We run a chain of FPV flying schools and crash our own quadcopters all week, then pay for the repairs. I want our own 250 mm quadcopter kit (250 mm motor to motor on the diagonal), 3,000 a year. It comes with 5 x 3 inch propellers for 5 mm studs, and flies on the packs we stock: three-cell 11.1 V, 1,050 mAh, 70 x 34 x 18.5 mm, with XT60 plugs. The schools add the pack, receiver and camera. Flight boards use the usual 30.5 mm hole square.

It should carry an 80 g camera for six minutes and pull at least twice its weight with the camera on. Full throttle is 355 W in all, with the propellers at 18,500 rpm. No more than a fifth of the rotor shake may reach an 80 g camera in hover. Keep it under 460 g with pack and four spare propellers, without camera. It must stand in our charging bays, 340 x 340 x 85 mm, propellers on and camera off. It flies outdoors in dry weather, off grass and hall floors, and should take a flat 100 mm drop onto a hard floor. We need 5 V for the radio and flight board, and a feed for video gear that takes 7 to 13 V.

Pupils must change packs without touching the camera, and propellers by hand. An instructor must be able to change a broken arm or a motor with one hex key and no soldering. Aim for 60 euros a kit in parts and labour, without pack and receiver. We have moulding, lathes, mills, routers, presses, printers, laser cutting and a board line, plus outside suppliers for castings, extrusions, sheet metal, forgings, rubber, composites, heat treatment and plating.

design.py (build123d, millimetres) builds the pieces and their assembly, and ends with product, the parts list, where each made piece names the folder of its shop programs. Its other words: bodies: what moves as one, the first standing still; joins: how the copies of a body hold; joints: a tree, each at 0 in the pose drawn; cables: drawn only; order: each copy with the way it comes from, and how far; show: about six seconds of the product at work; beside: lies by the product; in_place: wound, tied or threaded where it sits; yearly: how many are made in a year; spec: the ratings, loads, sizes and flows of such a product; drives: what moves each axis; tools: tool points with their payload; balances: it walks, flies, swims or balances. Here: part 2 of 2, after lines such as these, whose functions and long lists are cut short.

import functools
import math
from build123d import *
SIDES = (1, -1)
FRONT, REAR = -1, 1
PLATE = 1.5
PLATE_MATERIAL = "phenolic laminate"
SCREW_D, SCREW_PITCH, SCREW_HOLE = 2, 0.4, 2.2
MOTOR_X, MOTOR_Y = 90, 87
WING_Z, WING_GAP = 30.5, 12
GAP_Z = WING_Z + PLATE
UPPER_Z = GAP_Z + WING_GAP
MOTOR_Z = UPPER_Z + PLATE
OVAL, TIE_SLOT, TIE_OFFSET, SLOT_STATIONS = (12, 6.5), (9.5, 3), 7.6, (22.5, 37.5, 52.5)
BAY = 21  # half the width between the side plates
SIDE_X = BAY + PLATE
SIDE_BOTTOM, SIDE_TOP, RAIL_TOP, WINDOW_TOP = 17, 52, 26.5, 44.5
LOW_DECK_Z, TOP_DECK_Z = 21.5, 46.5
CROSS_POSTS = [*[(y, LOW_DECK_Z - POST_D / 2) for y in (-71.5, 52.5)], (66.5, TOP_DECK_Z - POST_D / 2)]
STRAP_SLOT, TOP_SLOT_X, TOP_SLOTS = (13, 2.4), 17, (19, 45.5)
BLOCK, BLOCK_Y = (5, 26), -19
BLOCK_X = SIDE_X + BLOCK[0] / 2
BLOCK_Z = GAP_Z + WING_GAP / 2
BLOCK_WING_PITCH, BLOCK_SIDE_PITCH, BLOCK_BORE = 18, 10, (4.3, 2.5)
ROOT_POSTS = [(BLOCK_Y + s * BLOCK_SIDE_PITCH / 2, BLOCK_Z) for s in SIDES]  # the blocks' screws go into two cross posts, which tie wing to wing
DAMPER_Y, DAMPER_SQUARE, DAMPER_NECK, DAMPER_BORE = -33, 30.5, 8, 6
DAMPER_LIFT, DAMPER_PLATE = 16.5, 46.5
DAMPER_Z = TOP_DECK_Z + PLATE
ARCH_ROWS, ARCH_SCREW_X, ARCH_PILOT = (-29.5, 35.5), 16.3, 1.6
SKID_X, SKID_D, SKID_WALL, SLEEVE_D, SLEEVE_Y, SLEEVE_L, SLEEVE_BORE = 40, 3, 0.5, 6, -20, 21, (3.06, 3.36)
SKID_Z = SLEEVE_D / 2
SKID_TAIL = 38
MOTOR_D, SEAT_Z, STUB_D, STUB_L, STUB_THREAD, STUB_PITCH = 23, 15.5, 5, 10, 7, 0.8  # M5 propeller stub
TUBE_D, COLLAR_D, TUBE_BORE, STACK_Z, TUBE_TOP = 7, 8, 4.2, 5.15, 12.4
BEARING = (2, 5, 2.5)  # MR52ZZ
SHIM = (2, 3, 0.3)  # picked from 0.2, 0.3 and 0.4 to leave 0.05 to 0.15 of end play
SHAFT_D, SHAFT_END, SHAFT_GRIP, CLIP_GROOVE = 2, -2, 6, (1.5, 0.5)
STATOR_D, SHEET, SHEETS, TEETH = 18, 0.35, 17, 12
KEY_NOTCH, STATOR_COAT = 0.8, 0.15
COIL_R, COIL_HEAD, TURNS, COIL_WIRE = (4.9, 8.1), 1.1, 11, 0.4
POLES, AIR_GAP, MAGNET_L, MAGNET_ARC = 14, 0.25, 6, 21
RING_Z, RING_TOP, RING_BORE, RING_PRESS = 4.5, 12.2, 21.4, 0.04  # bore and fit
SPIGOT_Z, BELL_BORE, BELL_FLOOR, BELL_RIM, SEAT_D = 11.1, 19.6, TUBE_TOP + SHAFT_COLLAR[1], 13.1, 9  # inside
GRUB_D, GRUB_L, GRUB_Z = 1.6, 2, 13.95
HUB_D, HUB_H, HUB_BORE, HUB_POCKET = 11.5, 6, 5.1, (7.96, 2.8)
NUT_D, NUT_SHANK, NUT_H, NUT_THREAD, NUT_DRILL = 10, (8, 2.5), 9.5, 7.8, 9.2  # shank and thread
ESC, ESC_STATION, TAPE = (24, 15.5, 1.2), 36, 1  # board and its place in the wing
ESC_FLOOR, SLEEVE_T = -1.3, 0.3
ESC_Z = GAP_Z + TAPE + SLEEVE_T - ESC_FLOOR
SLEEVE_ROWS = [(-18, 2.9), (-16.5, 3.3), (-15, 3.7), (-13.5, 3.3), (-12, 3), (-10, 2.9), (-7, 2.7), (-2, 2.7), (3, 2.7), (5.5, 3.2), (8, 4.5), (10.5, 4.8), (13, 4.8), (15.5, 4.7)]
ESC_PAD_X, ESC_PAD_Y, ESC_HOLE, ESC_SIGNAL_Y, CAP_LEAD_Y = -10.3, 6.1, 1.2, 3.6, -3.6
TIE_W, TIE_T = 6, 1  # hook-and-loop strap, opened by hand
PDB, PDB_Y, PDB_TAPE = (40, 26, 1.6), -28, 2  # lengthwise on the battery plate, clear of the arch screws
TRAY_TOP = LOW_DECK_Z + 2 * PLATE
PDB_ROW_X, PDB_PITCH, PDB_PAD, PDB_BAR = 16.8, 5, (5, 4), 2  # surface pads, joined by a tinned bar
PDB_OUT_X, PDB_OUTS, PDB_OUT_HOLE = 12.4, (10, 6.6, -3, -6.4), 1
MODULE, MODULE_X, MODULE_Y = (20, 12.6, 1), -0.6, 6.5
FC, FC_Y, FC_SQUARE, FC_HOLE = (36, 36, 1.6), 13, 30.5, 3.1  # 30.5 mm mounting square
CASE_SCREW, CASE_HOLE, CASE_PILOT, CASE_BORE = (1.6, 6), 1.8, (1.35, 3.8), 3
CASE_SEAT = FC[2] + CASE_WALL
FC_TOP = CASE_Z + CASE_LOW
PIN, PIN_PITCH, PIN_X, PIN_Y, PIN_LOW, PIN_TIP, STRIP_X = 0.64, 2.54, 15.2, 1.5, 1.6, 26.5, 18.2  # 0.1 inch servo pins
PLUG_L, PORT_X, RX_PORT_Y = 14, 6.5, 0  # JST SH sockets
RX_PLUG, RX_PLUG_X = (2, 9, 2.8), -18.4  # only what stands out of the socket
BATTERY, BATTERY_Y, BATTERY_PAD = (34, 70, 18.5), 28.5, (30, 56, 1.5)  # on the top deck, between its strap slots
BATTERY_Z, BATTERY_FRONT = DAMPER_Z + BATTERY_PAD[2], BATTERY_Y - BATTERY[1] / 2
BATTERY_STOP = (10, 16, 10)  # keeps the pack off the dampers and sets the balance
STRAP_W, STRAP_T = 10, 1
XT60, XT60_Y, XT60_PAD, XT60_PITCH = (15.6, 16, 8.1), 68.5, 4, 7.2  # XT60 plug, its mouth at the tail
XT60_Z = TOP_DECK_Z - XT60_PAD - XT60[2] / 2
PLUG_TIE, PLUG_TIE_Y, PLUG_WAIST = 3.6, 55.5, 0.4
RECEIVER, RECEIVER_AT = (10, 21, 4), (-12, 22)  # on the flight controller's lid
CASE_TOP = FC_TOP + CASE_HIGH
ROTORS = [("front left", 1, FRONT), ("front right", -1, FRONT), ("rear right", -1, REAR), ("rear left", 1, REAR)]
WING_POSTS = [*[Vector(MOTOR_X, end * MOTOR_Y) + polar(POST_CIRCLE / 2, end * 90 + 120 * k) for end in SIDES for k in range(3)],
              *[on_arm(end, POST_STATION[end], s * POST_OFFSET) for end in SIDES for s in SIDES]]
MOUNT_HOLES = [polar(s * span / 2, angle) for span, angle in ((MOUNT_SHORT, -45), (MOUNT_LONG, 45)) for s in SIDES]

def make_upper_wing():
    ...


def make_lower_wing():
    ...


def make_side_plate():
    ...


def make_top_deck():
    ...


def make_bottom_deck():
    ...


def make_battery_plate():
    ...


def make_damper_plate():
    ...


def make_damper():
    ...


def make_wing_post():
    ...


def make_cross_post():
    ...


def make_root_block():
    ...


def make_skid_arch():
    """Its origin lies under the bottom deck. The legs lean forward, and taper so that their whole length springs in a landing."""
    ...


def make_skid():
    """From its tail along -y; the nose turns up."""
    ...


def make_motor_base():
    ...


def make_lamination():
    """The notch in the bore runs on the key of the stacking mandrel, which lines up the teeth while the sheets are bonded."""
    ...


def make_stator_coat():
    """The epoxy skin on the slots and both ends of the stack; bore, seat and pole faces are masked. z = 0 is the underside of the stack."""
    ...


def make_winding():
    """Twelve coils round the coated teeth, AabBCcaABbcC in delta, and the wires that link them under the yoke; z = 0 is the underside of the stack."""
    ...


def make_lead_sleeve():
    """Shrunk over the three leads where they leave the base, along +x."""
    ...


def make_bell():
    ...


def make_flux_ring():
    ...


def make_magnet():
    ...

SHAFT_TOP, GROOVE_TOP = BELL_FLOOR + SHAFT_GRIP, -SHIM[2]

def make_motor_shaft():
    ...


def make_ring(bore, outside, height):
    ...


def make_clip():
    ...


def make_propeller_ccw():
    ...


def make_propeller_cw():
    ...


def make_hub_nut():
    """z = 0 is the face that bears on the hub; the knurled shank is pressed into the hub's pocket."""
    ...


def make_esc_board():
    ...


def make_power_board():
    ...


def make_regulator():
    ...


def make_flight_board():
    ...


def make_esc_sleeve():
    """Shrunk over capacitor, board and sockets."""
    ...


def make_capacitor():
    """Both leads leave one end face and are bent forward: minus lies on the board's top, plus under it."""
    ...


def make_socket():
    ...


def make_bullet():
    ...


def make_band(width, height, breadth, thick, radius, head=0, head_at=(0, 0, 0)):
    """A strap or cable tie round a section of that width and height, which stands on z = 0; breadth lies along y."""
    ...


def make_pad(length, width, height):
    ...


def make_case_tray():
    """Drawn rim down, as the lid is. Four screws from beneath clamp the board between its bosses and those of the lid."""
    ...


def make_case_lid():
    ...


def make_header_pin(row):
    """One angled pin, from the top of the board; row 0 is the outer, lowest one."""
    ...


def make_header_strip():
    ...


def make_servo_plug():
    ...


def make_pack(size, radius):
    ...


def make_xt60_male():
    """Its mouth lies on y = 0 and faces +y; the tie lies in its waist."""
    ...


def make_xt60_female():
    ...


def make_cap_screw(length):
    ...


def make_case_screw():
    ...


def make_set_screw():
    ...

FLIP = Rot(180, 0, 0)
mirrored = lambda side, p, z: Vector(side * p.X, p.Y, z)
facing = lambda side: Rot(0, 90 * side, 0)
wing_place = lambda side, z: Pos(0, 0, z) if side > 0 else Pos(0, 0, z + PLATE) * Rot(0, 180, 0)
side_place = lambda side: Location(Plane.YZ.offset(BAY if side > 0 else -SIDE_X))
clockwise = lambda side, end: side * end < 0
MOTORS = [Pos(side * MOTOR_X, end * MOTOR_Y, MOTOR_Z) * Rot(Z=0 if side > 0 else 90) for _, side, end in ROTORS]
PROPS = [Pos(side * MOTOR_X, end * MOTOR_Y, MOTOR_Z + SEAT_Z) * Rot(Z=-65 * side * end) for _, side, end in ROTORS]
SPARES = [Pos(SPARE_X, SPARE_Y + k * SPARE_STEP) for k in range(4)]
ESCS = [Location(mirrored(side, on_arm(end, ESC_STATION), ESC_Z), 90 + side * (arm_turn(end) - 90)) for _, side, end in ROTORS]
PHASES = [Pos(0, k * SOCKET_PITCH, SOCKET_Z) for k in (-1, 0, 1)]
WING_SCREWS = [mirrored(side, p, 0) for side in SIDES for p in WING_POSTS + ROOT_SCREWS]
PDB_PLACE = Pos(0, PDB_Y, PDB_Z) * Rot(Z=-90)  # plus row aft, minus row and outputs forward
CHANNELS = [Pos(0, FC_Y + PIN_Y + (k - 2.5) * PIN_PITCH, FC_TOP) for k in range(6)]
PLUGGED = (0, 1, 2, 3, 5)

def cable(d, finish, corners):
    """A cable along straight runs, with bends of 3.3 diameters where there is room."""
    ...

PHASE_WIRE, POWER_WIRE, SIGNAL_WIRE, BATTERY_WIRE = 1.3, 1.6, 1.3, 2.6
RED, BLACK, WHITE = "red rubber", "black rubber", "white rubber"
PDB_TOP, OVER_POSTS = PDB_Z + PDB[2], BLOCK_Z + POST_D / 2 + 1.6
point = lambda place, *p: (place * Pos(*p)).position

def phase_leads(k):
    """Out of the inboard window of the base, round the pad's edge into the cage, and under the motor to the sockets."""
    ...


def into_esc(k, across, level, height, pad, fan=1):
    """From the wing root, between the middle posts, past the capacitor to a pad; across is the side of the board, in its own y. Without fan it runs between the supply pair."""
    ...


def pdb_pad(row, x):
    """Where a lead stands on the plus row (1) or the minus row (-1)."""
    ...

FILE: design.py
def power_leads(k):
    """Up from the pads, minus over the root posts, then over the flight controller's corner, out of the side window and between the wings."""
    _, side, end = ROTORS[k]
    n, leads = int(end == REAR), []
    for row, finish in ((1, RED), (-1, BLACK)):
        pad, lane = pdb_pad(row, side * (2 - n) * PDB_PITCH), -2.5 + 2.2 * n
        z, level = (CASE_TOP + 1.5, GAP_Z + 1.2 + 1.8 * n) if row > 0 else (OVER_POSTS, GAP_Z + 4.8 + 1.8 * n)
        turn = pdb_pad(1, pad.X).Y
        rise = [pad, (pad.X, pad.Y, z), *[(pad.X, turn, z)] * (row < 0)]
        out = [(side * (17 - 3 * n), lane, z), (side * 24, lane, z), (side * 45, lane, level)]
        leads.append(cable(POWER_WIRE, finish, rise + out + into_esc(k, row, level, ESC[2] + 0.85, ESC_PAD_Y)))
    return leads


def from_plug(channel):
    return point(CHANNELS[channel], STRIP_X + PIN_PITCH + PLUG_L, 0, PIN_LOW + PIN_PITCH)


def signal_lead(k):
    """Straight into the near wing; for the far one back through the window and over the flight controller's lid."""
    _, side, end = ROTORS[k]
    n = int(end == REAR)
    plug, level = from_plug(n if side > 0 else 2 + n), UPPER_Z - 3.2 + 1.6 * n
    if side > 0:
        way = [plug, (46, plug.Y, plug.Z), (58, plug.Y, level), (68, 2 + 3 * n, level)]
    else:
        lane, bight, high, low = 4.1 - 1.6 * n, 39 + 2 * n, WINDOW_TOP - 3, CASE_TOP + 1
        way = [plug, (bight, plug.Y, plug.Z + 1), (bight, lane, high), (22, lane, high), (10, lane, low), (-BAY, lane, low), (-45, lane, level)]
    return cable(SIGNAL_WIRE, WHITE, way + into_esc(k, 1, level, -0.65, ESC_SIGNAL_Y, fan=0))


def battery_leads():
    """The pack's leads turn down behind the tail, under the plane of the blades; the supply pair runs over the flight controller to the middle pads."""
    leads, back, bight = [], XT60_Y + XT60[1] / 2, 3.3 * BATTERY_WIRE
    for row, finish in ((1, RED), (-1, BLACK)):
        x, lane, pad, high = -row * XT60_PITCH / 2, -row * 1.5, pdb_pad(row, 0), XT60_Z + 2 * bight
        leads += [cable(BATTERY_WIRE, finish, [(x, BATTERY_FRONT + BATTERY[1], high), (x, back + bight + 1, high), (x, back + bight + 1, XT60_Z), (x, back, XT60_Z)]),
                  cable(BATTERY_WIRE, finish, [(x, XT60_Y - XT60[1], XT60_Z), (x, 46, XT60_Z), (lane, 32, OVER_POSTS), (lane, pad.Y, OVER_POSTS), pad])]
    return leads


def small_leads():
    plug, (x, y), z, high = from_plug(5), RECEIVER_AT, CASE_TOP + TAPE + RECEIVER[2] / 2, WINDOW_TOP - 1
    port, pad = (RX_PLUG_X - RX_PLUG[0] / 2, FC_Y + RX_PORT_Y, FC_TOP + RX_PLUG[2] / 2), point(PDB_PLACE, PDB_OUT_X, PDB_OUTS[0], PDB[2])
    five_volts = [plug, (40, plug.Y, plug.Z), (40, 26, high), (13, 26, high), (13, pad.Y, high), pad]
    receiver = [(x, y - RECEIVER[1] / 2, z), (x, 7, z), (-27, 7, z), (-27, *port[1:]), port]
    antenna = [(x, y + RECEIVER[1] / 2, z), (x, 70, z), (x, 92, z + 3)]
    return [cable(SIGNAL_WIRE, RED, five_volts), cable(SIGNAL_WIRE, WHITE, receiver), cable(0.8, "grey plastic", antenna)]


if __name__ == "__main__":
    upper_wing, lower_wing, wing_post, side_plate = make_upper_wing(), make_lower_wing(), make_wing_post(), make_side_plate()
    cross_post, root_block, damper, arch, skid = make_cross_post(), make_root_block(), make_damper(), make_skid_arch(), make_skid()
    screw, short_screw, long_screw, set_screw = make_cap_screw(6), make_cap_screw(4), make_cap_screw(8), make_set_screw()
    base, lamination, winding, bell, flux_ring = make_motor_base(), make_lamination(), make_winding(), make_bell(), make_flux_ring()
    magnet, shaft, shim, clip = make_magnet(), make_motor_shaft(), make_ring(*SHIM), make_clip()
    stator_coat, lead_sleeve = make_stator_coat(), make_lead_sleeve()
    outer_ring, inner_ring = make_ring(3.4, BEARING[1], BEARING[2]), make_ring(BEARING[0], 3.3, BEARING[2])
    cw, ccw, hub_nut = make_propeller_cw(), make_propeller_ccw(), make_hub_nut()
    esc_board, sleeve, capacitor, socket, bullet = make_esc_board(), make_esc_sleeve(), make_capacitor(), make_socket(), make_bullet()
    esc_tape, regulator, servo_plug = make_pad(22, 11, TAPE), make_regulator(), make_servo_plug()
    esc_strap = make_band(ESC[1] + 2 * SLEEVE_T, ESC_Z + min(top for _, top in SLEEVE_ROWS) + SLEEVE_T - WING_Z, TIE_W, TIE_T, 1.5)
    strap = make_band(BATTERY[0], BATTERY_Z + BATTERY[2] - TOP_DECK_Z, STRAP_W, STRAP_T, 0.8)
    tie_z, tie_w = XT60_Z - XT60[2] / 2 + PLUG_WAIST, XT60[0] - 2 * PLUG_WAIST
    plug_tie = make_band(tie_w, DAMPER_Z - tie_z, PLUG_TIE, STRAP_T, 0.1, 4, (tie_w / 2 + 3, 0, 5))
    pins, case_screw = [make_header_pin(row) for row in range(3)], make_case_screw()
    bearing_levels = (0, TUBE_TOP - BEARING[2])
    assembly = Compound(children=[
        *[wing_place(s, UPPER_Z) * upper_wing for s in SIDES],  # Upper wing
        *[wing_place(s, WING_Z) * lower_wing for s in SIDES],  # Lower wing
        *[Pos(mirrored(s, p, GAP_Z)) * wing_post for s in SIDES for p in WING_POSTS],  # Wing post
        *[Pos(s * BLOCK_X, BLOCK_Y, BLOCK_Z) * Rot(Z=90 - 90 * s) * root_block for s in SIDES],  # Root block
        *[side_place(s) * side_plate for s in SIDES],  # Side plate
        Pos(0, 0, TOP_DECK_Z) * make_top_deck(),  # Top deck-1
        Pos(0, 0, LOW_DECK_Z) * make_bottom_deck(),  # Bottom deck-1
        Pos(0, 0, LOW_DECK_Z + PLATE) * make_battery_plate(),  # Battery plate-1
        *[Pos(0, y, z) * facing(1) * cross_post for y, z in CROSS_POSTS + ROOT_POSTS],  # Cross post
        *[Pos(0, DAMPER_Y, DAMPER_Z) * at * damper for at in GridLocations(DAMPER_SQUARE, DAMPER_SQUARE, 2, 2)],  # Damper
        Pos(0, DAMPER_Y, DAMPER_Z + DAMPER_LIFT) * make_damper_plate(),  # Damper plate-1
        *[Pos(0, y, LOW_DECK_Z) * arch for y in ARCH_ROWS],  # Skid arch
        *[Pos(s * SKID_X, SKID_TAIL, SKID_Z) * skid for s in SIDES],  # Skid
        *[Pos(s * ARCH_SCREW_X, y, LOW_DECK_Z + PLATE) * screw for y in ARCH_ROWS for s in SIDES],  # Arch screw
        *[Pos(p.X, p.Y, MOTOR_Z) * screw for p in WING_SCREWS],  # Frame screw, thread lock
        *[Pos(p.X, p.Y, WING_Z) * FLIP * screw for p in WING_SCREWS],  # Frame screw, thread lock
        *[Pos(s * SIDE_X, y, z) * facing(s) * screw for s in SIDES for y, z in CROSS_POSTS],  # Frame screw, thread lock
        *[Pos(s * (SIDE_X + BLOCK[0] - BLOCK_BORE[1]), y, z) * facing(s) * long_screw for s in SIDES for y, z in ROOT_POSTS],  # Root screw, thread lock
        *[at * base for at in MOTORS],  # Motor base
        *[at * Pos(p.X, p.Y, -PLATE) * FLIP * short_screw for at in MOTORS for p in MOUNT_HOLES],  # Motor screw, thread lock
        *[at * Pos(0, 0, STACK_Z + k * SHEET) * lamination for at in MOTORS for k in range(SHEETS)],  # Stator lamination
        *[at * Pos(0, 0, STACK_Z) * stator_coat for at in MOTORS],  # Stator coat
        *[at * Pos(0, 0, STACK_Z) * winding for at in MOTORS],  # Stator winding
        *[Pos(at.position) * Rot(Z=90 + 90 * side) * lead_sleeve for at, (_, side, _) in zip(MOTORS, ROTORS)],  # Lead sleeve
        *[at * Pos(0, 0, z) * outer_ring for at in MOTORS for z in bearing_levels],  # Bearing outer ring
        *[at * Pos(0, 0, z) * inner_ring for at in MOTORS for z in bearing_levels],  # Bearing inner ring
        *[at * bell for at in MOTORS[0::2]],  # Rotor bell CW
        *[at * bell for at in MOTORS[1::2]],  # Rotor bell CCW
        *[at * Pos(0, 0, RING_Z) * flux_ring for at in MOTORS],  # Rotor flux ring
        *[at * Pos(0, 0, SPIGOT_Z - MAGNET_L) * Rot(Z=360 * k / POLES) * magnet for at in MOTORS for k in range(POLES)],  # Rotor magnet
        *[at * shaft for at in MOTORS],  # Motor shaft
        *[at * Pos(SHAFT_D / 2 + GRUB_L, 0, GRUB_Z) * facing(1) * set_screw for at in MOTORS],  # Set screw, thread lock
        *[at * Pos(0, 0, GROOVE_TOP) * shim for at in MOTORS],  # Shim
        *[at * Pos(0, 0, GROOVE_TOP - 0.45) * clip for at in MOTORS],  # Shaft clip
        PROPS[0] * cw,  # Red propeller CW-1
        PROPS[1] * ccw,  # Red propeller CCW-1
        PROPS[2] * cw,  # Black propeller CW-1
        PROPS[3] * ccw,  # Black propeller CCW-1
        SPARES[0] * ccw,  # White propeller CCW-1
        SPARES[1] * cw,  # White propeller CW-1
        SPARES[2] * ccw,  # Yellow propeller CCW-1
        SPARES[3] * cw,  # Yellow propeller CW-1
        *[at * Pos(0, 0, HUB_H) * hub_nut for at in PROPS[0::2] + SPARES[1::2]],  # Black hub nut
        *[at * Pos(0, 0, HUB_H) * hub_nut for at in PROPS[1::2] + SPARES[0::2]],  # Silver hub nut
        *[at * esc_board for at in ESCS],  # Speed controller board
        *[at * capacitor for at in ESCS],  # Speed controller capacitor
        *[at * phase * socket for at in ESCS for phase in PHASES],  # Phase socket
        *[at * phase * bullet for at in ESCS for phase in PHASES],  # Phase plug
        *[at * sleeve for at in ESCS],  # Shrink sleeve
        *[at * Pos(-1, 0, GAP_Z - ESC_Z) * esc_tape for at in ESCS],  # Speed controller tape
        *[at * Pos(ESC_STATION - SLOT_STATIONS[1], 0, WING_Z - ESC_Z) * Rot(Z=90) * esc_strap for at in ESCS],  # Controller strap
        PDB_PLACE * Pos(0, 0, -PDB_TAPE) * make_pad(PDB[0], PDB[1], PDB_TAPE),  # Power board tape-1
        PDB_PLACE * make_power_board(),  # Power board-1
        PDB_PLACE * Pos(MODULE_X, MODULE_Y, PDB[2]) * regulator,  # Regulator board 5V-1
        PDB_PLACE * Pos(MODULE_X, -MODULE_Y, PDB[2]) * regulator,  # Regulator board 12V-1
        Pos(0, FC_Y, TRAY_TOP) * make_pad(26, 36, TAPE),  # Case tape-1
        Pos(0, FC_Y, FC_TOP) * Rot(0, 180, 0) * make_case_tray(),  # Case tray-1
        Pos(0, FC_Y, FC_TOP - FC[2]) * make_flight_board(),  # Flight controller board-1
        Pos(0, FC_Y, FC_TOP) * make_case_lid(),  # Case lid-1
        *[Pos(0, FC_Y, FC_TOP - CASE_SEAT) * at * FLIP * case_screw for at in GridLocations(FC_SQUARE, FC_SQUARE, 2, 2)],  # Case screw
        Pos(0, FC_Y + PIN_Y, FC_TOP) * make_header_strip(),  # Header strip-1
        *[at * pins[0] for at in CHANNELS],  # Ground pin
        *[at * pins[1] for at in CHANNELS],  # Supply pin
        *[at * pins[2] for at in CHANNELS],  # Signal pin
        *[CHANNELS[k] * servo_plug for k in PLUGGED],  # Servo plug
        Pos(RX_PLUG_X, FC_Y + RX_PORT_Y, FC_TOP) * make_pad(*RX_PLUG),  # Receiver plug-1
        Pos(*RECEIVER_AT, CASE_TOP) * make_pad(RECEIVER[0] - 2, RECEIVER[1] - 3, TAPE),  # Receiver tape-1
        Pos(*RECEIVER_AT, CASE_TOP + TAPE) * make_pack(RECEIVER, 0.8),  # Receiver-1
        Pos(0, BATTERY_FRONT + 2 + BATTERY_PAD[1] / 2, DAMPER_Z) * make_pad(*BATTERY_PAD),  # Battery pad-1
        Pos(0, BATTERY_FRONT - BATTERY_STOP[1] / 2, DAMPER_Z) * make_pad(*BATTERY_STOP),  # Battery stop-1
        Pos(0, BATTERY_Y, BATTERY_Z) * make_pack(BATTERY, 2),  # Battery-1
        *[Pos(0, y, TOP_DECK_Z) * strap for y in TOP_SLOTS],  # Battery strap
        Pos(0, XT60_Y - XT60[1] + 5, TOP_DECK_Z - XT60_PAD) * make_pad(13, 10, XT60_PAD),  # Plug pad-1
        Pos(0, XT60_Y, XT60_Z) * make_xt60_male(),  # Supply plug-1
        Pos(0, XT60_Y, XT60_Z) * make_xt60_female(),  # Battery plug-1
        Pos(0, PLUG_TIE_Y, tie_z) * plug_tie,  # Plug strap-1
    ])


# ================================================================ Product
SCREW, ROOT_SCREW, MOTOR_SCREW, SET_SCREW = "Frame screw, thread lock", "Root screw, thread lock", "Motor screw, thread lock", "Set screw, thread lock"


def copies(name, count, group=0):
    """The names of one group of copies, where the groups hold count each."""
    return [f"{name}-{group * count + n + 1}" for n in range(count)]


def thread(male, d, pitch, start, end):
    return {"male": male, "d": d, "pitch": pitch, "from": list(start), "to": list(end)}


def made(folder, material, finish, **more):
    return {"folder": folder, "material": material, "finish": finish, **more}


def bought(name, finish, material, grams, **more):
    return {"bought": name, "finish": finish, "material": material, "grams": grams, **more}


def put(names, way, travel):
    return {"put": [names] if isinstance(names, str) else names, "from": list(way), "travel": travel}


ABOVE, BELOW = (0, 0, 1), (0, 0, -1)
CARBON, ALUMINIUM = "#2c2a2e plastic", "aluminium 6061-T6"
COLOURS = {"Red": "#f0281e plastic", "Black": "#1e1e20 plastic", "White": "#ececee plastic", "Yellow": "#f4ee1c plastic"}
PROP_NAMES = ["Red propeller CW-1", "Red propeller CCW-1", "Black propeller CW-1", "Black propeller CCW-1",
              "White propeller CCW-1", "White propeller CW-1", "Yellow propeller CCW-1", "Yellow propeller CW-1"]
NUT_NAMES = ["Black hub nut-1", "Silver hub nut-1", "Black hub nut-2", "Silver hub nut-2", "Silver hub nut-3", "Black hub nut-3", "Silver hub nut-4", "Black hub nut-4"]
BELL_NAMES = ["Rotor bell CW-1", "Rotor bell CCW-1", "Rotor bell CW-2", "Rotor bell CCW-2"]
POST_SCREW_NAMES = [copies(SCREW, 3, group) for group in (16, 17)]  # after the 48 of the wings
HEADER = "pin header 3 x 6, right angle, 2.54 mm"
HEADER_PINS = [*copies("Ground pin", 6), *copies("Supply pin", 6), *copies("Signal pin", 6)]
STUB_TOP = SEAT_Z + STUB_L
# The clockwise bells and the black nuts are cut left-handed, so that drag tightens every propeller; these lists carry no hand
BELL_THREADS = [thread(True, STUB_D, STUB_PITCH, (0, 0, STUB_TOP), (0, 0, STUB_TOP - STUB_THREAD))]
NUT_THREADS = [thread(False, STUB_D, STUB_PITCH, (0, 0, -NUT_SHANK[1]), (0, 0, NUT_THREAD - NUT_SHANK[1]))]


def rotor_copies(k):
    one = lambda name: f"{name}-{k + 1}"
    return [BELL_NAMES[k], one("Rotor flux ring"), *copies("Rotor magnet", POLES, k), one("Motor shaft"), one(SET_SCREW), one("Shim"),
            one("Shaft clip"), *copies("Bearing inner ring", 2, k), PROP_NAMES[k], NUT_NAMES[k]]


def drive_joins(k):
    one = lambda name: f"{name}-{k + 1}"
    sheets, board = copies("Stator lamination", SHEETS, k), one("Speed controller board")
    return [*[[lower, upper, "glue"] for lower, upper in zip(sheets, sheets[1:])], *[[sheet, one("Motor base"), "glue"] for sheet in sheets],
            [one("Stator coat"), sheets[-1], "glue"], [one("Stator winding"), one("Stator coat"), "tie"],
            *[[ring, one("Motor base"), "press"] for ring in copies("Bearing outer ring", 2, k)],
            [one("Rotor flux ring"), BELL_NAMES[k], "press"],  # pressed and bonded
            [one("Motor shaft"), BELL_NAMES[k], "press"],
            *[[m, one("Rotor flux ring"), "glue"] for m in copies("Rotor magnet", POLES, k)], [one("Shaft clip"), one("Motor shaft"), "snap"],
            [one("Speed controller capacitor"), board, "solder"], *[[s, board, "solder"] for s in copies("Phase socket", 3, k)],
            *[[p, s, "press"] for p, s in zip(copies("Phase plug", 3, k), copies("Phase socket", 3, k))],  # sprung contacts
            *[[one("Shrink sleeve"), inside, "crimp"] for inside in (board, one("Speed controller capacitor"))],  # slid on loose and shrunk by heat
            [one("Shrink sleeve"), one("Speed controller tape"), "glue"],
            *[[one("Controller strap"), other, "tie"] for other in (one("Shrink sleeve"), f"Lower wing-{1 if ROTORS[k][1] > 0 else 2}")]]


def motor_steps(k):
    """The stator is stacked on a keyed mandrel, coated and wound by itself, then glued on the base. The rotor is balanced with putty, which is left out"""
    one = lambda name: f"{name}-{k + 1}"
    outward = point(MOTORS[k], 1, 0, 0) - MOTORS[k].position
    (low, high), (low_in, high_in), sheets = copies("Bearing outer ring", 2, k), copies("Bearing inner ring", 2, k), copies("Stator lamination", SHEETS, k)
    stator = [{"put": sheets[:1]}, *[put(sheet, ABOVE, 10) for sheet in sheets[1:]],
              {"put": [one("Stator coat")], "in_place": "poured"}, {"put": [one("Stator winding")], "in_place": "wound"}]
    rotor = [{"put": [BELL_NAMES[k]]}, put(one("Rotor flux ring"), BELOW, 10), put(copies("Rotor magnet", POLES, k), BELOW, 10),
             put(one("Motor shaft"), BELOW, 20), put(one(SET_SCREW), outward, 12)]
    return {"group": f"motor {k + 1}", "steps": [
        {"put": [one("Motor base")]}, put([low, low_in], BELOW, 5), put([high, high_in], ABOVE, 5),
        {"group": f"stator {k + 1}", "steps": stator}, put(f"@stator {k + 1}", ABOVE, 10), put(one("Lead sleeve"), (-ROTORS[k][1], 0, 0), 10),
        {"group": f"rotor {k + 1}", "steps": rotor}, put(f"@rotor {k + 1}", ABOVE, 20), put(one("Shim"), BELOW, 5), put(one("Shaft clip"), -outward, 14)]}


def esc_steps(k):
    one = lambda name: f"{name}-{k + 1}"
    along = point(ESCS[k], 1, 0, 0) - ESCS[k].position
    return {"group": f"speed controller {k + 1}", "steps": [
        {"put": [one("Speed controller board")]}, put(one("Speed controller capacitor"), -along, 8), put(copies("Phase socket", 3, k), ABOVE, 8),
        put(one("Shrink sleeve"), -along, 40), put(copies("Phase plug", 3, k), along, 8), put(one("Speed controller tape"), BELOW, 8)]}


def wing_steps(n):
    """n = 0 is the +x wing. Its lower layer goes on bare; the controllers, which hang out of the side window on their leads, are laid on it; the upper layer closes it."""
    ends = [k for k, rotor in enumerate(ROTORS) if rotor[1] == SIDES[n]]
    over, under = copies(SCREW, 12, n), copies(SCREW, 12, 2 + n)
    lower = [{"put": [f"Lower wing-{n + 1}"]}, put(copies("Wing post", 10, n), ABOVE, 5), put(under[:10], BELOW, 10)]
    controllers, upper = [], [{"put": [f"Upper wing-{n + 1}"]}]
    for k in ends:
        controllers += [put(f"@speed controller {k + 1}", ABOVE, 15), {"put": [f"Controller strap-{k + 1}"], "in_place": "tied"}]
        upper += [motor_steps(k), put(f"@motor {k + 1}", ABOVE, 10), put(copies(MOTOR_SCREW, 4, k), BELOW, 8)]
    return [{"group": f"lower wing {n + 1}", "steps": lower}, put(f"@lower wing {n + 1}", (SIDES[n], 0, 0), 40), put(under[10:], BELOW, 8), *controllers,
            {"group": f"upper wing {n + 1}", "steps": upper}, {"put": [f"@upper wing {n + 1}"], "path": [[0, 0, 4], [SIDES[n] * 90, 0, 0]]}, put(over, ABOVE, 40)]


def side_steps(n):
    """The screws of a side plate, and its root block on its pegs."""
    out = (SIDES[n], 0, 0)
    return [put(POST_SCREW_NAMES[n], out, 10), put(f"Root block-{n + 1}", out, 5), put(copies(ROOT_SCREW, 2, n), out, 12)]


def propeller_steps(k):
    return [{"group": f"propeller {k + 1}", "steps": [{"put": [PROP_NAMES[k]]}, put(NUT_NAMES[k], ABOVE, 5)]}, put(f"@propeller {k + 1}", ABOVE, 15)]


def spin(turns, seconds):
    return {"move": {name: turns * 360 * (-1 if clockwise(side, end) else 1) for name, side, end in ROTORS}, "seconds": seconds, "steady": True}


RPM, AMPS, KV = 18500, 10, 2300
TORQUE_PER_AMP = 9.55 / KV

product = {
    "name": "250 mm FPV quadcopter kit",
    "yearly": 3000,
    "balances": True,
    "pieces": {
        **{name: made(name.lower().replace(" ", "_"), PLATE_MATERIAL, CARBON)
           for name in ("Upper wing", "Lower wing", "Side plate", "Top deck", "Bottom deck", "Battery plate", "Damper plate")},
        "Wing post": made("wing_post", ALUMINIUM, "aluminium"),
        "Cross post": made("cross_post", ALUMINIUM, "aluminium"),
        "Root block": made("root_block", ALUMINIUM, "aluminium"),
        "Damper": made("damper", "silicone", "#38383a rubber"),
        "Skid arch": made("skid_arch", "PA6", "black plastic"),
        "Skid": made("skid", "aluminium 5052-H32", "aluminium"),
        "Motor base": made("motor_base", ALUMINIUM, "aluminium"),
        "Stator lamination": made("stator_lamination", "electrical steel M270-35A", "steel"),
        "Rotor bell CW": made("rotor_bell_cw", "aluminium 7075-T6", "aluminium", threads=BELL_THREADS),
        "Rotor bell CCW": made("rotor_bell_ccw", "aluminium 7075-T6", "aluminium", threads=BELL_THREADS),
        "Rotor flux ring": made("rotor_flux_ring", "mild steel S235", "blackened steel"),
        "Motor shaft": made("motor_shaft", "stainless steel 420", "stainless steel"),
        **{f"{colour} propeller {hand}": made(f"propeller_{hand.lower()}", "PA6", finish) for colour, finish in COLOURS.items() for hand in ("CW", "CCW")},
        "Black hub nut": made("black_hub_nut", ALUMINIUM, "black paint", threads=NUT_THREADS),
        "Silver hub nut": made("silver_hub_nut", ALUMINIUM, "aluminium", threads=NUT_THREADS),
        "Case tray": made("case_tray", "PC", "clear #f0d838 plastic"),
        "Case lid": made("case_lid", "PC", "clear #f0d838 plastic"),
        "Speed controller board": made("speed_controller_board", "FR4", "green plastic"),
        "Power board": made("power_board", "FR4", "black plastic"),
        "Regulator board 5V": made("regulator_board_5v", "FR4", "green plastic"),
        "Regulator board 12V": made("regulator_board_12v", "FR4", "green plastic"),
        "Flight controller board": made("flight_controller_board", "FR4", "black plastic"),
        SCREW: {"bought": "ISO4762 M2x6", "finish": "blackened steel"},
        ROOT_SCREW: {"bought": "ISO4762 M2x8", "finish": "blackened steel"},
        MOTOR_SCREW: {"bought": "ISO4762 M2x4", "finish": "blackened steel"},
        SET_SCREW: {"bought": "ISO4026 M1.6x2", "finish": "blackened steel"},
        "Shaft clip": {"bought": "DIN6799 1.5"},
        "Arch screw": bought("thread-forming socket head screw 2 x 6", "blackened steel", "steel", 0.3, threads=[thread(True, SCREW_D, -0.7, (0, 0, 0), (0, 0, -6))]),
        "Case screw": bought("thread-forming pan head screw 1.6 x 6", "zinc steel", "steel", 0.1, threads=[thread(True, CASE_SCREW[0], -0.5, (0, 0, 0), (0, 0, -CASE_SCREW[1]))]),
        "Shim": bought("brass shim washer 2 x 3 x 0.3", "brass", "brass", 0.01),
        "Bearing outer ring": bought("ball bearing MR52ZZ 2 x 5 x 2.5", "steel", "steel", 0.13),
        "Bearing inner ring": bought("ball bearing MR52ZZ 2 x 5 x 2.5", "steel", "steel", 0.06),
        "Rotor magnet": bought("NdFeB arc magnet N45SH 3.6 x 1.4 x 6", "nickel", "steel", 0.23),
        "Stator coat": bought(f"insulating epoxy resin, fused on from powder, {STATOR_COAT} mm thick", "#2f8a4c plastic", "epoxy resin", 0.2),
        "Stator winding": bought(f"enamelled copper wire {COIL_WIRE} mm, 12 coils of {TURNS} turns in delta for a brushless motor 1806, 2300 KV, 11.1 V 10 A", "copper", "copper", 2.6),
        "Lead sleeve": bought("heat-shrink sleeve 4 x 5", "#242426 plastic", "PVC", 0.02, flexible=True),
        "Speed controller capacitor": bought("polymer electrolytic capacitor 100 uF 25 V, radial, 5 x 8, pitch 2", "#1c4a34 plastic", "aluminium", 0.5),
        "Phase socket": bought("2 mm gold bullet connector, socket, sleeved, 20 A", "black plastic", "brass", 0.3),
        "Phase plug": bought("2 mm gold bullet connector, plug, sleeved, 20 A", "black plastic", "brass", 0.2),
        "Shrink sleeve": bought("heat-shrink sleeve 25 flat x 36", "#242426 plastic", "PVC", 0.5, flexible=True),
        "Speed controller tape": bought(f"single-sided foam tape {TAPE} mm", "dark grey foam", "foam", 0.1),
        "Controller strap": bought("hook-and-loop strap 6 x 80", "black fabric", "fabric", 0.4, flexible=True),
        "Plug strap": bought("cable tie 3.6 x 100", "black plastic", "PA6", 0.3, flexible=True),
        **{name: bought(f"double-sided foam tape {thick} mm", "dark grey foam", "foam", grams) for name, thick, grams in (
            ("Power board tape", PDB_TAPE, 0.5), ("Case tape", TAPE, 0.3), ("Receiver tape", TAPE, 0.1))},
        "Plug pad": bought("self-adhesive foam rubber 4 mm", "black foam", "foam", 0.1),
        "Header strip": bought(HEADER, "black plastic", "PA6", 0.4),
        **{name: bought(HEADER, "gold", "brass", grams) for name, grams in (("Ground pin", 0.05), ("Supply pin", 0.07), ("Signal pin", 0.09))},
        "Servo plug": bought("servo connector, 3 pins, 2.54 mm, 3 A", "black plastic", "PA6", 0.4),
        "Receiver plug": bought("JST SH plug, 8 pins, 1 mm, 1 A", "white plastic", "PA6", 0.1),
        "Receiver": bought("2.4 GHz radio receiver with PPM output and failsafe, 5 V 30 mA", "#24303c plastic", "PVC", 2),
        "Battery pad": bought("self-adhesive foam rubber 1.5 mm", "black foam", "foam", 0.6),
        "Battery stop": bought("self-adhesive rubber block 10 x 16 x 10", "black rubber", "rubber", 1.8),
        "Battery": bought("removable LiPo battery 3S 11.1 V 1.05 Ah 45C", "#34363c plastic", "PVC", 90),
        "Battery strap": bought("hook-and-loop strap 10 x 180", "black fabric", "fabric", 1.5, flexible=True),
        "Supply plug": bought("XT60 connector, male, 60 A", "#e8b81c plastic", "PA6", 3.3),
        "Battery plug": bought("XT60 connector, female, 60 A", "#e8b81c plastic", "PA6", 3.4),
    },
    "bodies": {"frame": ["Bottom deck-1"], **{f"{name} rotor": rotor_copies(k) for k, (name, _, _) in enumerate(ROTORS)}},
    "joints": [{"name": name, "type": "hinge", "on": "frame", "moves": f"{name} rotor", "at": [side * MOTOR_X, end * MOTOR_Y, MOTOR_Z + STACK_Z], "axis": [0, 0, 1]}
               for name, side, end in ROTORS],
    "drives": [{"joint": name, "by": [f"Stator winding-{k + 1}", f"Rotor flux ring-{k + 1}"], "rated": round(8 * TORQUE_PER_AMP, 3),
                "peak": round(AMPS * TORQUE_PER_AMP, 3), "speed": RPM * 6, "brake": False} for k, (name, _, _) in enumerate(ROTORS)],
    "tools": [{"on": "Damper plate-1", "at": [0, DAMPER_Y, DAMPER_Z + DAMPER_LIFT + PLATE], "payload_kg": 0.08}],
    "joins": [
        *[join for k in range(4) for join in drive_joins(k)],
        *[[nut_name, prop_name, "press"] for nut_name, prop_name in zip(NUT_NAMES, PROP_NAMES)],
        *[[name, plate, "snap"] for name in copies("Damper", 4) for plate in ("Top deck-1", "Damper plate-1")],
        *[[name, arch_name, "glue"] for name in copies("Skid", 2) for arch_name in copies("Skid arch", 2)],
        ["Battery plate-1", "Bottom deck-1", "glue"], *[[name, "Top deck-1", "glue"] for name in ("Battery pad-1", "Battery stop-1", "Plug pad-1")],
        *[[tape, other, "glue"] for tape, others in (("Power board tape-1", ("Battery plate-1", "Power board-1")), ("Case tape-1", ("Battery plate-1", "Case tray-1")),
                                                     ("Receiver tape-1", ("Case lid-1", "Receiver-1"))) for other in others],
        *[[f"Regulator board {volts}V-1", "Power board-1", "solder"] for volts in (5, 12)],
        *[[name, "Flight controller board-1", "solder"] for name in HEADER_PINS],
        *[[f"Servo plug-{n + 1}", f"Supply pin-{k + 1}", "press"] for n, k in enumerate(PLUGGED)],  # sprung contacts on all three pins
        ["Battery plug-1", "Supply plug-1", "press"],  # sprung contacts, parted by hand at the tail
        *[["Plug strap-1", other, "tie"] for other in ("Supply plug-1", "Top deck-1")],
        *[[name, other, "tie"] for name in copies("Battery strap", 2) for other in ("Battery-1", "Top deck-1")],
    ],
    # Rails. Battery: 11.1 V (12.6 full), 32 A at full throttle, 40 A at most; XT60 (60 A) and 16 AWG to the power board's middle pads.
    #   5 V, 2 A: regulator board 5V, by a twin lead to channel 6 of the flight controller, which makes its own 3.3 V and feeds the receiver.
    # 12 V, 2 A: regulator board 12V, on free pads for the buyer's video gear (7 to 13 V):
    #   it limits the rail to 12 V, and on three cells stays up to a volt under the pack, 9 to 11.5 V. The craft takes three cells at most.
    #   Both modules lie flat on the power board, whose heavy copper spreads their heat (0.4 and 0.7 W at 2 A).
    # Motors: each has its own 10 A speed controller, fed by a red and a black 20 AWG lead, and three phase leads with 2 mm bullets (20 A).
    #   There is no brake and no encoder: the controller reads the rotor's place from the idle phase.
    #   A controller loses about 1.2 W at full throttle, which the wash of its propeller carries off.
    #   Throttle: a twisted pair (signal, ground) from channels 1 to 4 of the flight controller. Each pair or three-core lead is drawn as one cable
    # Sensors: gyro and accelerometer on the flight controller; the receiver reaches its eight-pin port by one three-core lead.
    # Stop: the pilot's disarm switch, or loss of the radio signal, stops all four throttles; pulling the XT60, which stands free behind the tail, cuts the drives. The boards' firmware is no part of this design.
    "cables": [*[lead for k in range(4) for lead in (*phase_leads(k), *power_leads(k), signal_lead(k))], *battery_leads(), *small_leads()],
    # The harness is soldered on the bench: power board, supply plug and four sleeved controllers. Each side plate is slipped over its two controllers,
    #   which pass through its large window, before it is screwed on; the steps leave the leads out
    "order": [
        {"put": ["Bottom deck-1"]}, put(copies("Skid arch", 2), BELOW, 10), put(copies("Arch screw", 4), ABOVE, 10), put(copies("Skid", 2), (0, -1, 0), 95),
        put("Battery plate-1", ABOVE, 10), put(["Power board tape-1", "Case tape-1"], ABOVE, 10),
        *[esc_steps(k) for k in range(4)],
        {"group": "power board", "steps": [{"put": ["Power board-1"]}, put(["Regulator board 5V-1", "Regulator board 12V-1"], ABOVE, 10)]},
        put("@power board", ABOVE, 10),
        {"group": "flight controller", "steps": [
            {"put": ["Case tray-1"]},
            {"group": "flight board", "steps": [{"put": ["Flight controller board-1"]}, put(["Header strip-1", *HEADER_PINS], ABOVE, 10)]},
            put("@flight board", ABOVE, 10), put("Case lid-1", ABOVE, 12), put(copies("Case screw", 4), BELOW, 14)]},
        put("@flight controller", ABOVE, 25), put("Receiver tape-1", ABOVE, 8), put("Receiver-1", ABOVE, 8), put("Receiver plug-1", (-1, 0, 0), 8),
        put("Side plate-1", (1, 0, 0), 10), put(copies("Cross post", len(CROSS_POSTS + ROOT_POSTS)), (-1, 0, 0), 50), *side_steps(0),
        {"group": "top deck", "steps": [{"put": ["Top deck-1"]}, put(copies("Damper", 4), ABOVE, 8), put("Plug pad-1", BELOW, 8)]},
        put("@top deck", (-1, 0, 0), 50), put("Side plate-2", (-1, 0, 0), 10), *side_steps(1),
        put("Supply plug-1", (0, 1, 0), 25), {"put": ["Plug strap-1"], "in_place": "tied"},
        *wing_steps(0), *wing_steps(1), *[put(plug, (1, 0, 0), 10) for plug in copies("Servo plug", len(PLUGGED))],
        put(["Battery pad-1", "Battery stop-1"], ABOVE, 25), put("Damper plate-1", ABOVE, 8),
        *[step for k in range(8) for step in propeller_steps(k)],
        put("Battery-1", ABOVE, 25), *[{"put": [name], "in_place": "tied"} for name in copies("Battery strap", 2)],  # the straps stay in their slots, and open on top
        put("Battery plug-1", (0, 1, 0), 12),
    ],
    "beside": PROP_NAMES[4:] + NUT_NAMES[4:],
    "show": [spin(1, 1.5), spin(4, 1.5), spin(14, 3)],
    "spec": {"grams": 420, "volts": 11.1, "watts": 355, "run_hours": 0.1, "rpm": RPM, "use": "outdoor",
             "loads": [{"on": f"Motor base-{k + 1}", "newtons": 3.7, "way": [0, 0, 1]} for k in range(4)]},
}
